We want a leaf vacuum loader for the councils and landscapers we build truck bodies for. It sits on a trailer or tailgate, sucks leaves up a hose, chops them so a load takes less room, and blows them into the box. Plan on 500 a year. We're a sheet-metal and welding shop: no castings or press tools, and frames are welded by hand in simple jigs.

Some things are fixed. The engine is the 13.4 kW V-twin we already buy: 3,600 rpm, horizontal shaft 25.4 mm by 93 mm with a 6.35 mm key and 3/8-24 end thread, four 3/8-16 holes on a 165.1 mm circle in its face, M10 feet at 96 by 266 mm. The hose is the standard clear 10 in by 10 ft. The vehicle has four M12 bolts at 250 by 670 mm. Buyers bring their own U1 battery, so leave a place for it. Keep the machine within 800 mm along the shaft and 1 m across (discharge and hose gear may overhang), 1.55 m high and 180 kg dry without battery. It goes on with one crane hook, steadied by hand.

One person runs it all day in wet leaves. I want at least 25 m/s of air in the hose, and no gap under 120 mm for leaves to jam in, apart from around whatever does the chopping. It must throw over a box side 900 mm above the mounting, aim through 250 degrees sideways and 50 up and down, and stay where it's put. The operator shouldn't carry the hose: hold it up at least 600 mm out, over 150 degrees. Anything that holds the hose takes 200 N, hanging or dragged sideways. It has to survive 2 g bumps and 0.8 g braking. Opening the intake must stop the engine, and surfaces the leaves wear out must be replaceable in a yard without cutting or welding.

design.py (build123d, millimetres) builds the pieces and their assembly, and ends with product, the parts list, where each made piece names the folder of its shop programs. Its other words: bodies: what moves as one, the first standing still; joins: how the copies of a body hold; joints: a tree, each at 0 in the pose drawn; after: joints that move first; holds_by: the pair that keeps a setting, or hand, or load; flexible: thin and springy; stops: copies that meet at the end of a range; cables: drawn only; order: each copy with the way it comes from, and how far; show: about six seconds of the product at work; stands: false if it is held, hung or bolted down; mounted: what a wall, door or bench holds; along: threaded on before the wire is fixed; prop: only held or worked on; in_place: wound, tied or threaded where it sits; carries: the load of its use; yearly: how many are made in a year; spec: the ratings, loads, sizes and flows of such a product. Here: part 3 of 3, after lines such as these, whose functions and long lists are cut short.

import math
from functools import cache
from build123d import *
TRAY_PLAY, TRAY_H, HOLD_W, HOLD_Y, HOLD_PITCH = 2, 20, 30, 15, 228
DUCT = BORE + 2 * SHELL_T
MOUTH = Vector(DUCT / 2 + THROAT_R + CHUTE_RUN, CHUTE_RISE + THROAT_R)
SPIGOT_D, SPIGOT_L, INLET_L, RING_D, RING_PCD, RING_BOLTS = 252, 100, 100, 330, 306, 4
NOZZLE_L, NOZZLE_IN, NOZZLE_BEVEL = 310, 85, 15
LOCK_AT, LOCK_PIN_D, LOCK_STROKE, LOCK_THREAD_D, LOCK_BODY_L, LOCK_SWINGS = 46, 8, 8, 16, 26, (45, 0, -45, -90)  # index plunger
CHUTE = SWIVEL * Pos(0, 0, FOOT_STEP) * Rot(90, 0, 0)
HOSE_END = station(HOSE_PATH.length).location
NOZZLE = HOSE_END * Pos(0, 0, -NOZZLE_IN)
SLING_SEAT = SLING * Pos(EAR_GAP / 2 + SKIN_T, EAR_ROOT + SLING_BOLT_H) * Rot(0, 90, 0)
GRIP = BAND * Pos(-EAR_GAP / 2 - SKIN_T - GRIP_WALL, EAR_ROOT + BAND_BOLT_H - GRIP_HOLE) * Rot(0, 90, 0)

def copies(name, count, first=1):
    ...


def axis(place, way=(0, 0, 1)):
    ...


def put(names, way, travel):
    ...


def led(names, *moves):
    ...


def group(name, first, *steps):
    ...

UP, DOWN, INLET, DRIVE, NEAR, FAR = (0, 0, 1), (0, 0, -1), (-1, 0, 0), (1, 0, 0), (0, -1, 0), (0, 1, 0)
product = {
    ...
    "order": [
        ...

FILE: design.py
        group("spigot", "Hose spigot-1", put("Spigot ring-1", DRIVE, 30), put("Hose bead-1", INLET, 60)),
        group("nozzle", "Nozzle-1", put("Hose bead-2", axis(HOSE_END, DOWN), 50), put("Nozzle handle-1", UP, 150)),

        group("hose", "Hose-1", {"put": ["Sling band-1"], "along": "Hose-1"}, {"put": ["Handle band-1"], "along": "Hose-1"},
              put("@spigot", DRIVE, SPIGOT_L), put("Hose rivet-1", UP, 15), put("Hose rivet-2", DOWN, 15), put("@nozzle", axis(HOSE_END), NOZZLE_IN + 10),
              {"put": copies("Hose clamp", 2), "in_place": "opened"}),
        put("@hose", INLET, 60), put(copies("Coupling knob", RING_BOLTS), INLET, 25), put(copies("Tube plug", 2), axis(HOSE_END), 20),
        put("Sling bolt-1", axis(SLING_SEAT), 35), put("Sling nut-1", axis(SLING_SEAT, DOWN), 20),
        put("Band handle-1", axis(GRIP, FAR), 40), put(copies("Band bolt", 2), axis(GRIP, DOWN), 35), put(copies("Band nut", 2), axis(GRIP), 16),
        led("Battery-1", (0, 0, TRAY_H), (0, 200, 0)), put("Battery bar-1", FAR, 100),
        put(copies("Battery bolt", 2), UP, 210), led(copies("Battery nut", 2), (0, 0, -90), (0, -70, 0), (320, 0, 0)), {"put": ["Chain-1"], "in_place": "opened"},
    ],
    "show": [
        {"move": {"lock": LOCK_STROKE}, "seconds": 0.3},
        {"move": {"deflector": 32, "aim": -70, "swing": -60}, "seconds": 1.3},
        {"move": {"impeller": 2160}, "seconds": 1.5, "steady": True},
        {"move": {"impeller": 4320, "swing": 15}, "seconds": 1.5, "steady": True},
        {"move": {"deflector": 0, "aim": 0, "swing": 0}, "seconds": 1.3},
        {"move": {"lock": 0}, "seconds": 0.3},
    ],
    "carries": [{"on": ["Boom tab-1"], "newtons": 200}],
    "stands": False,
    "mounted": ["Skid-1"],  # by the vehicle's four M12 bolts
    "spec": {
        "grams": 163000, "use": "vehicle, outdoor", "rpm": 3600,
        "loads": [{"joint": "impeller", "newton_metres": 36}, {"on": "Lift bar-1", "newtons": 800, "way": UP}],
        "flows": [{"of": "air", "bar": 0.05, "in": list((NOZZLE * Pos(0, 0, NOZZLE_L - 60)).position), "out": list((CHUTE * Pos(MOUTH + (-60, DUCT / 2))).position), "bore": 100}],
    },
}
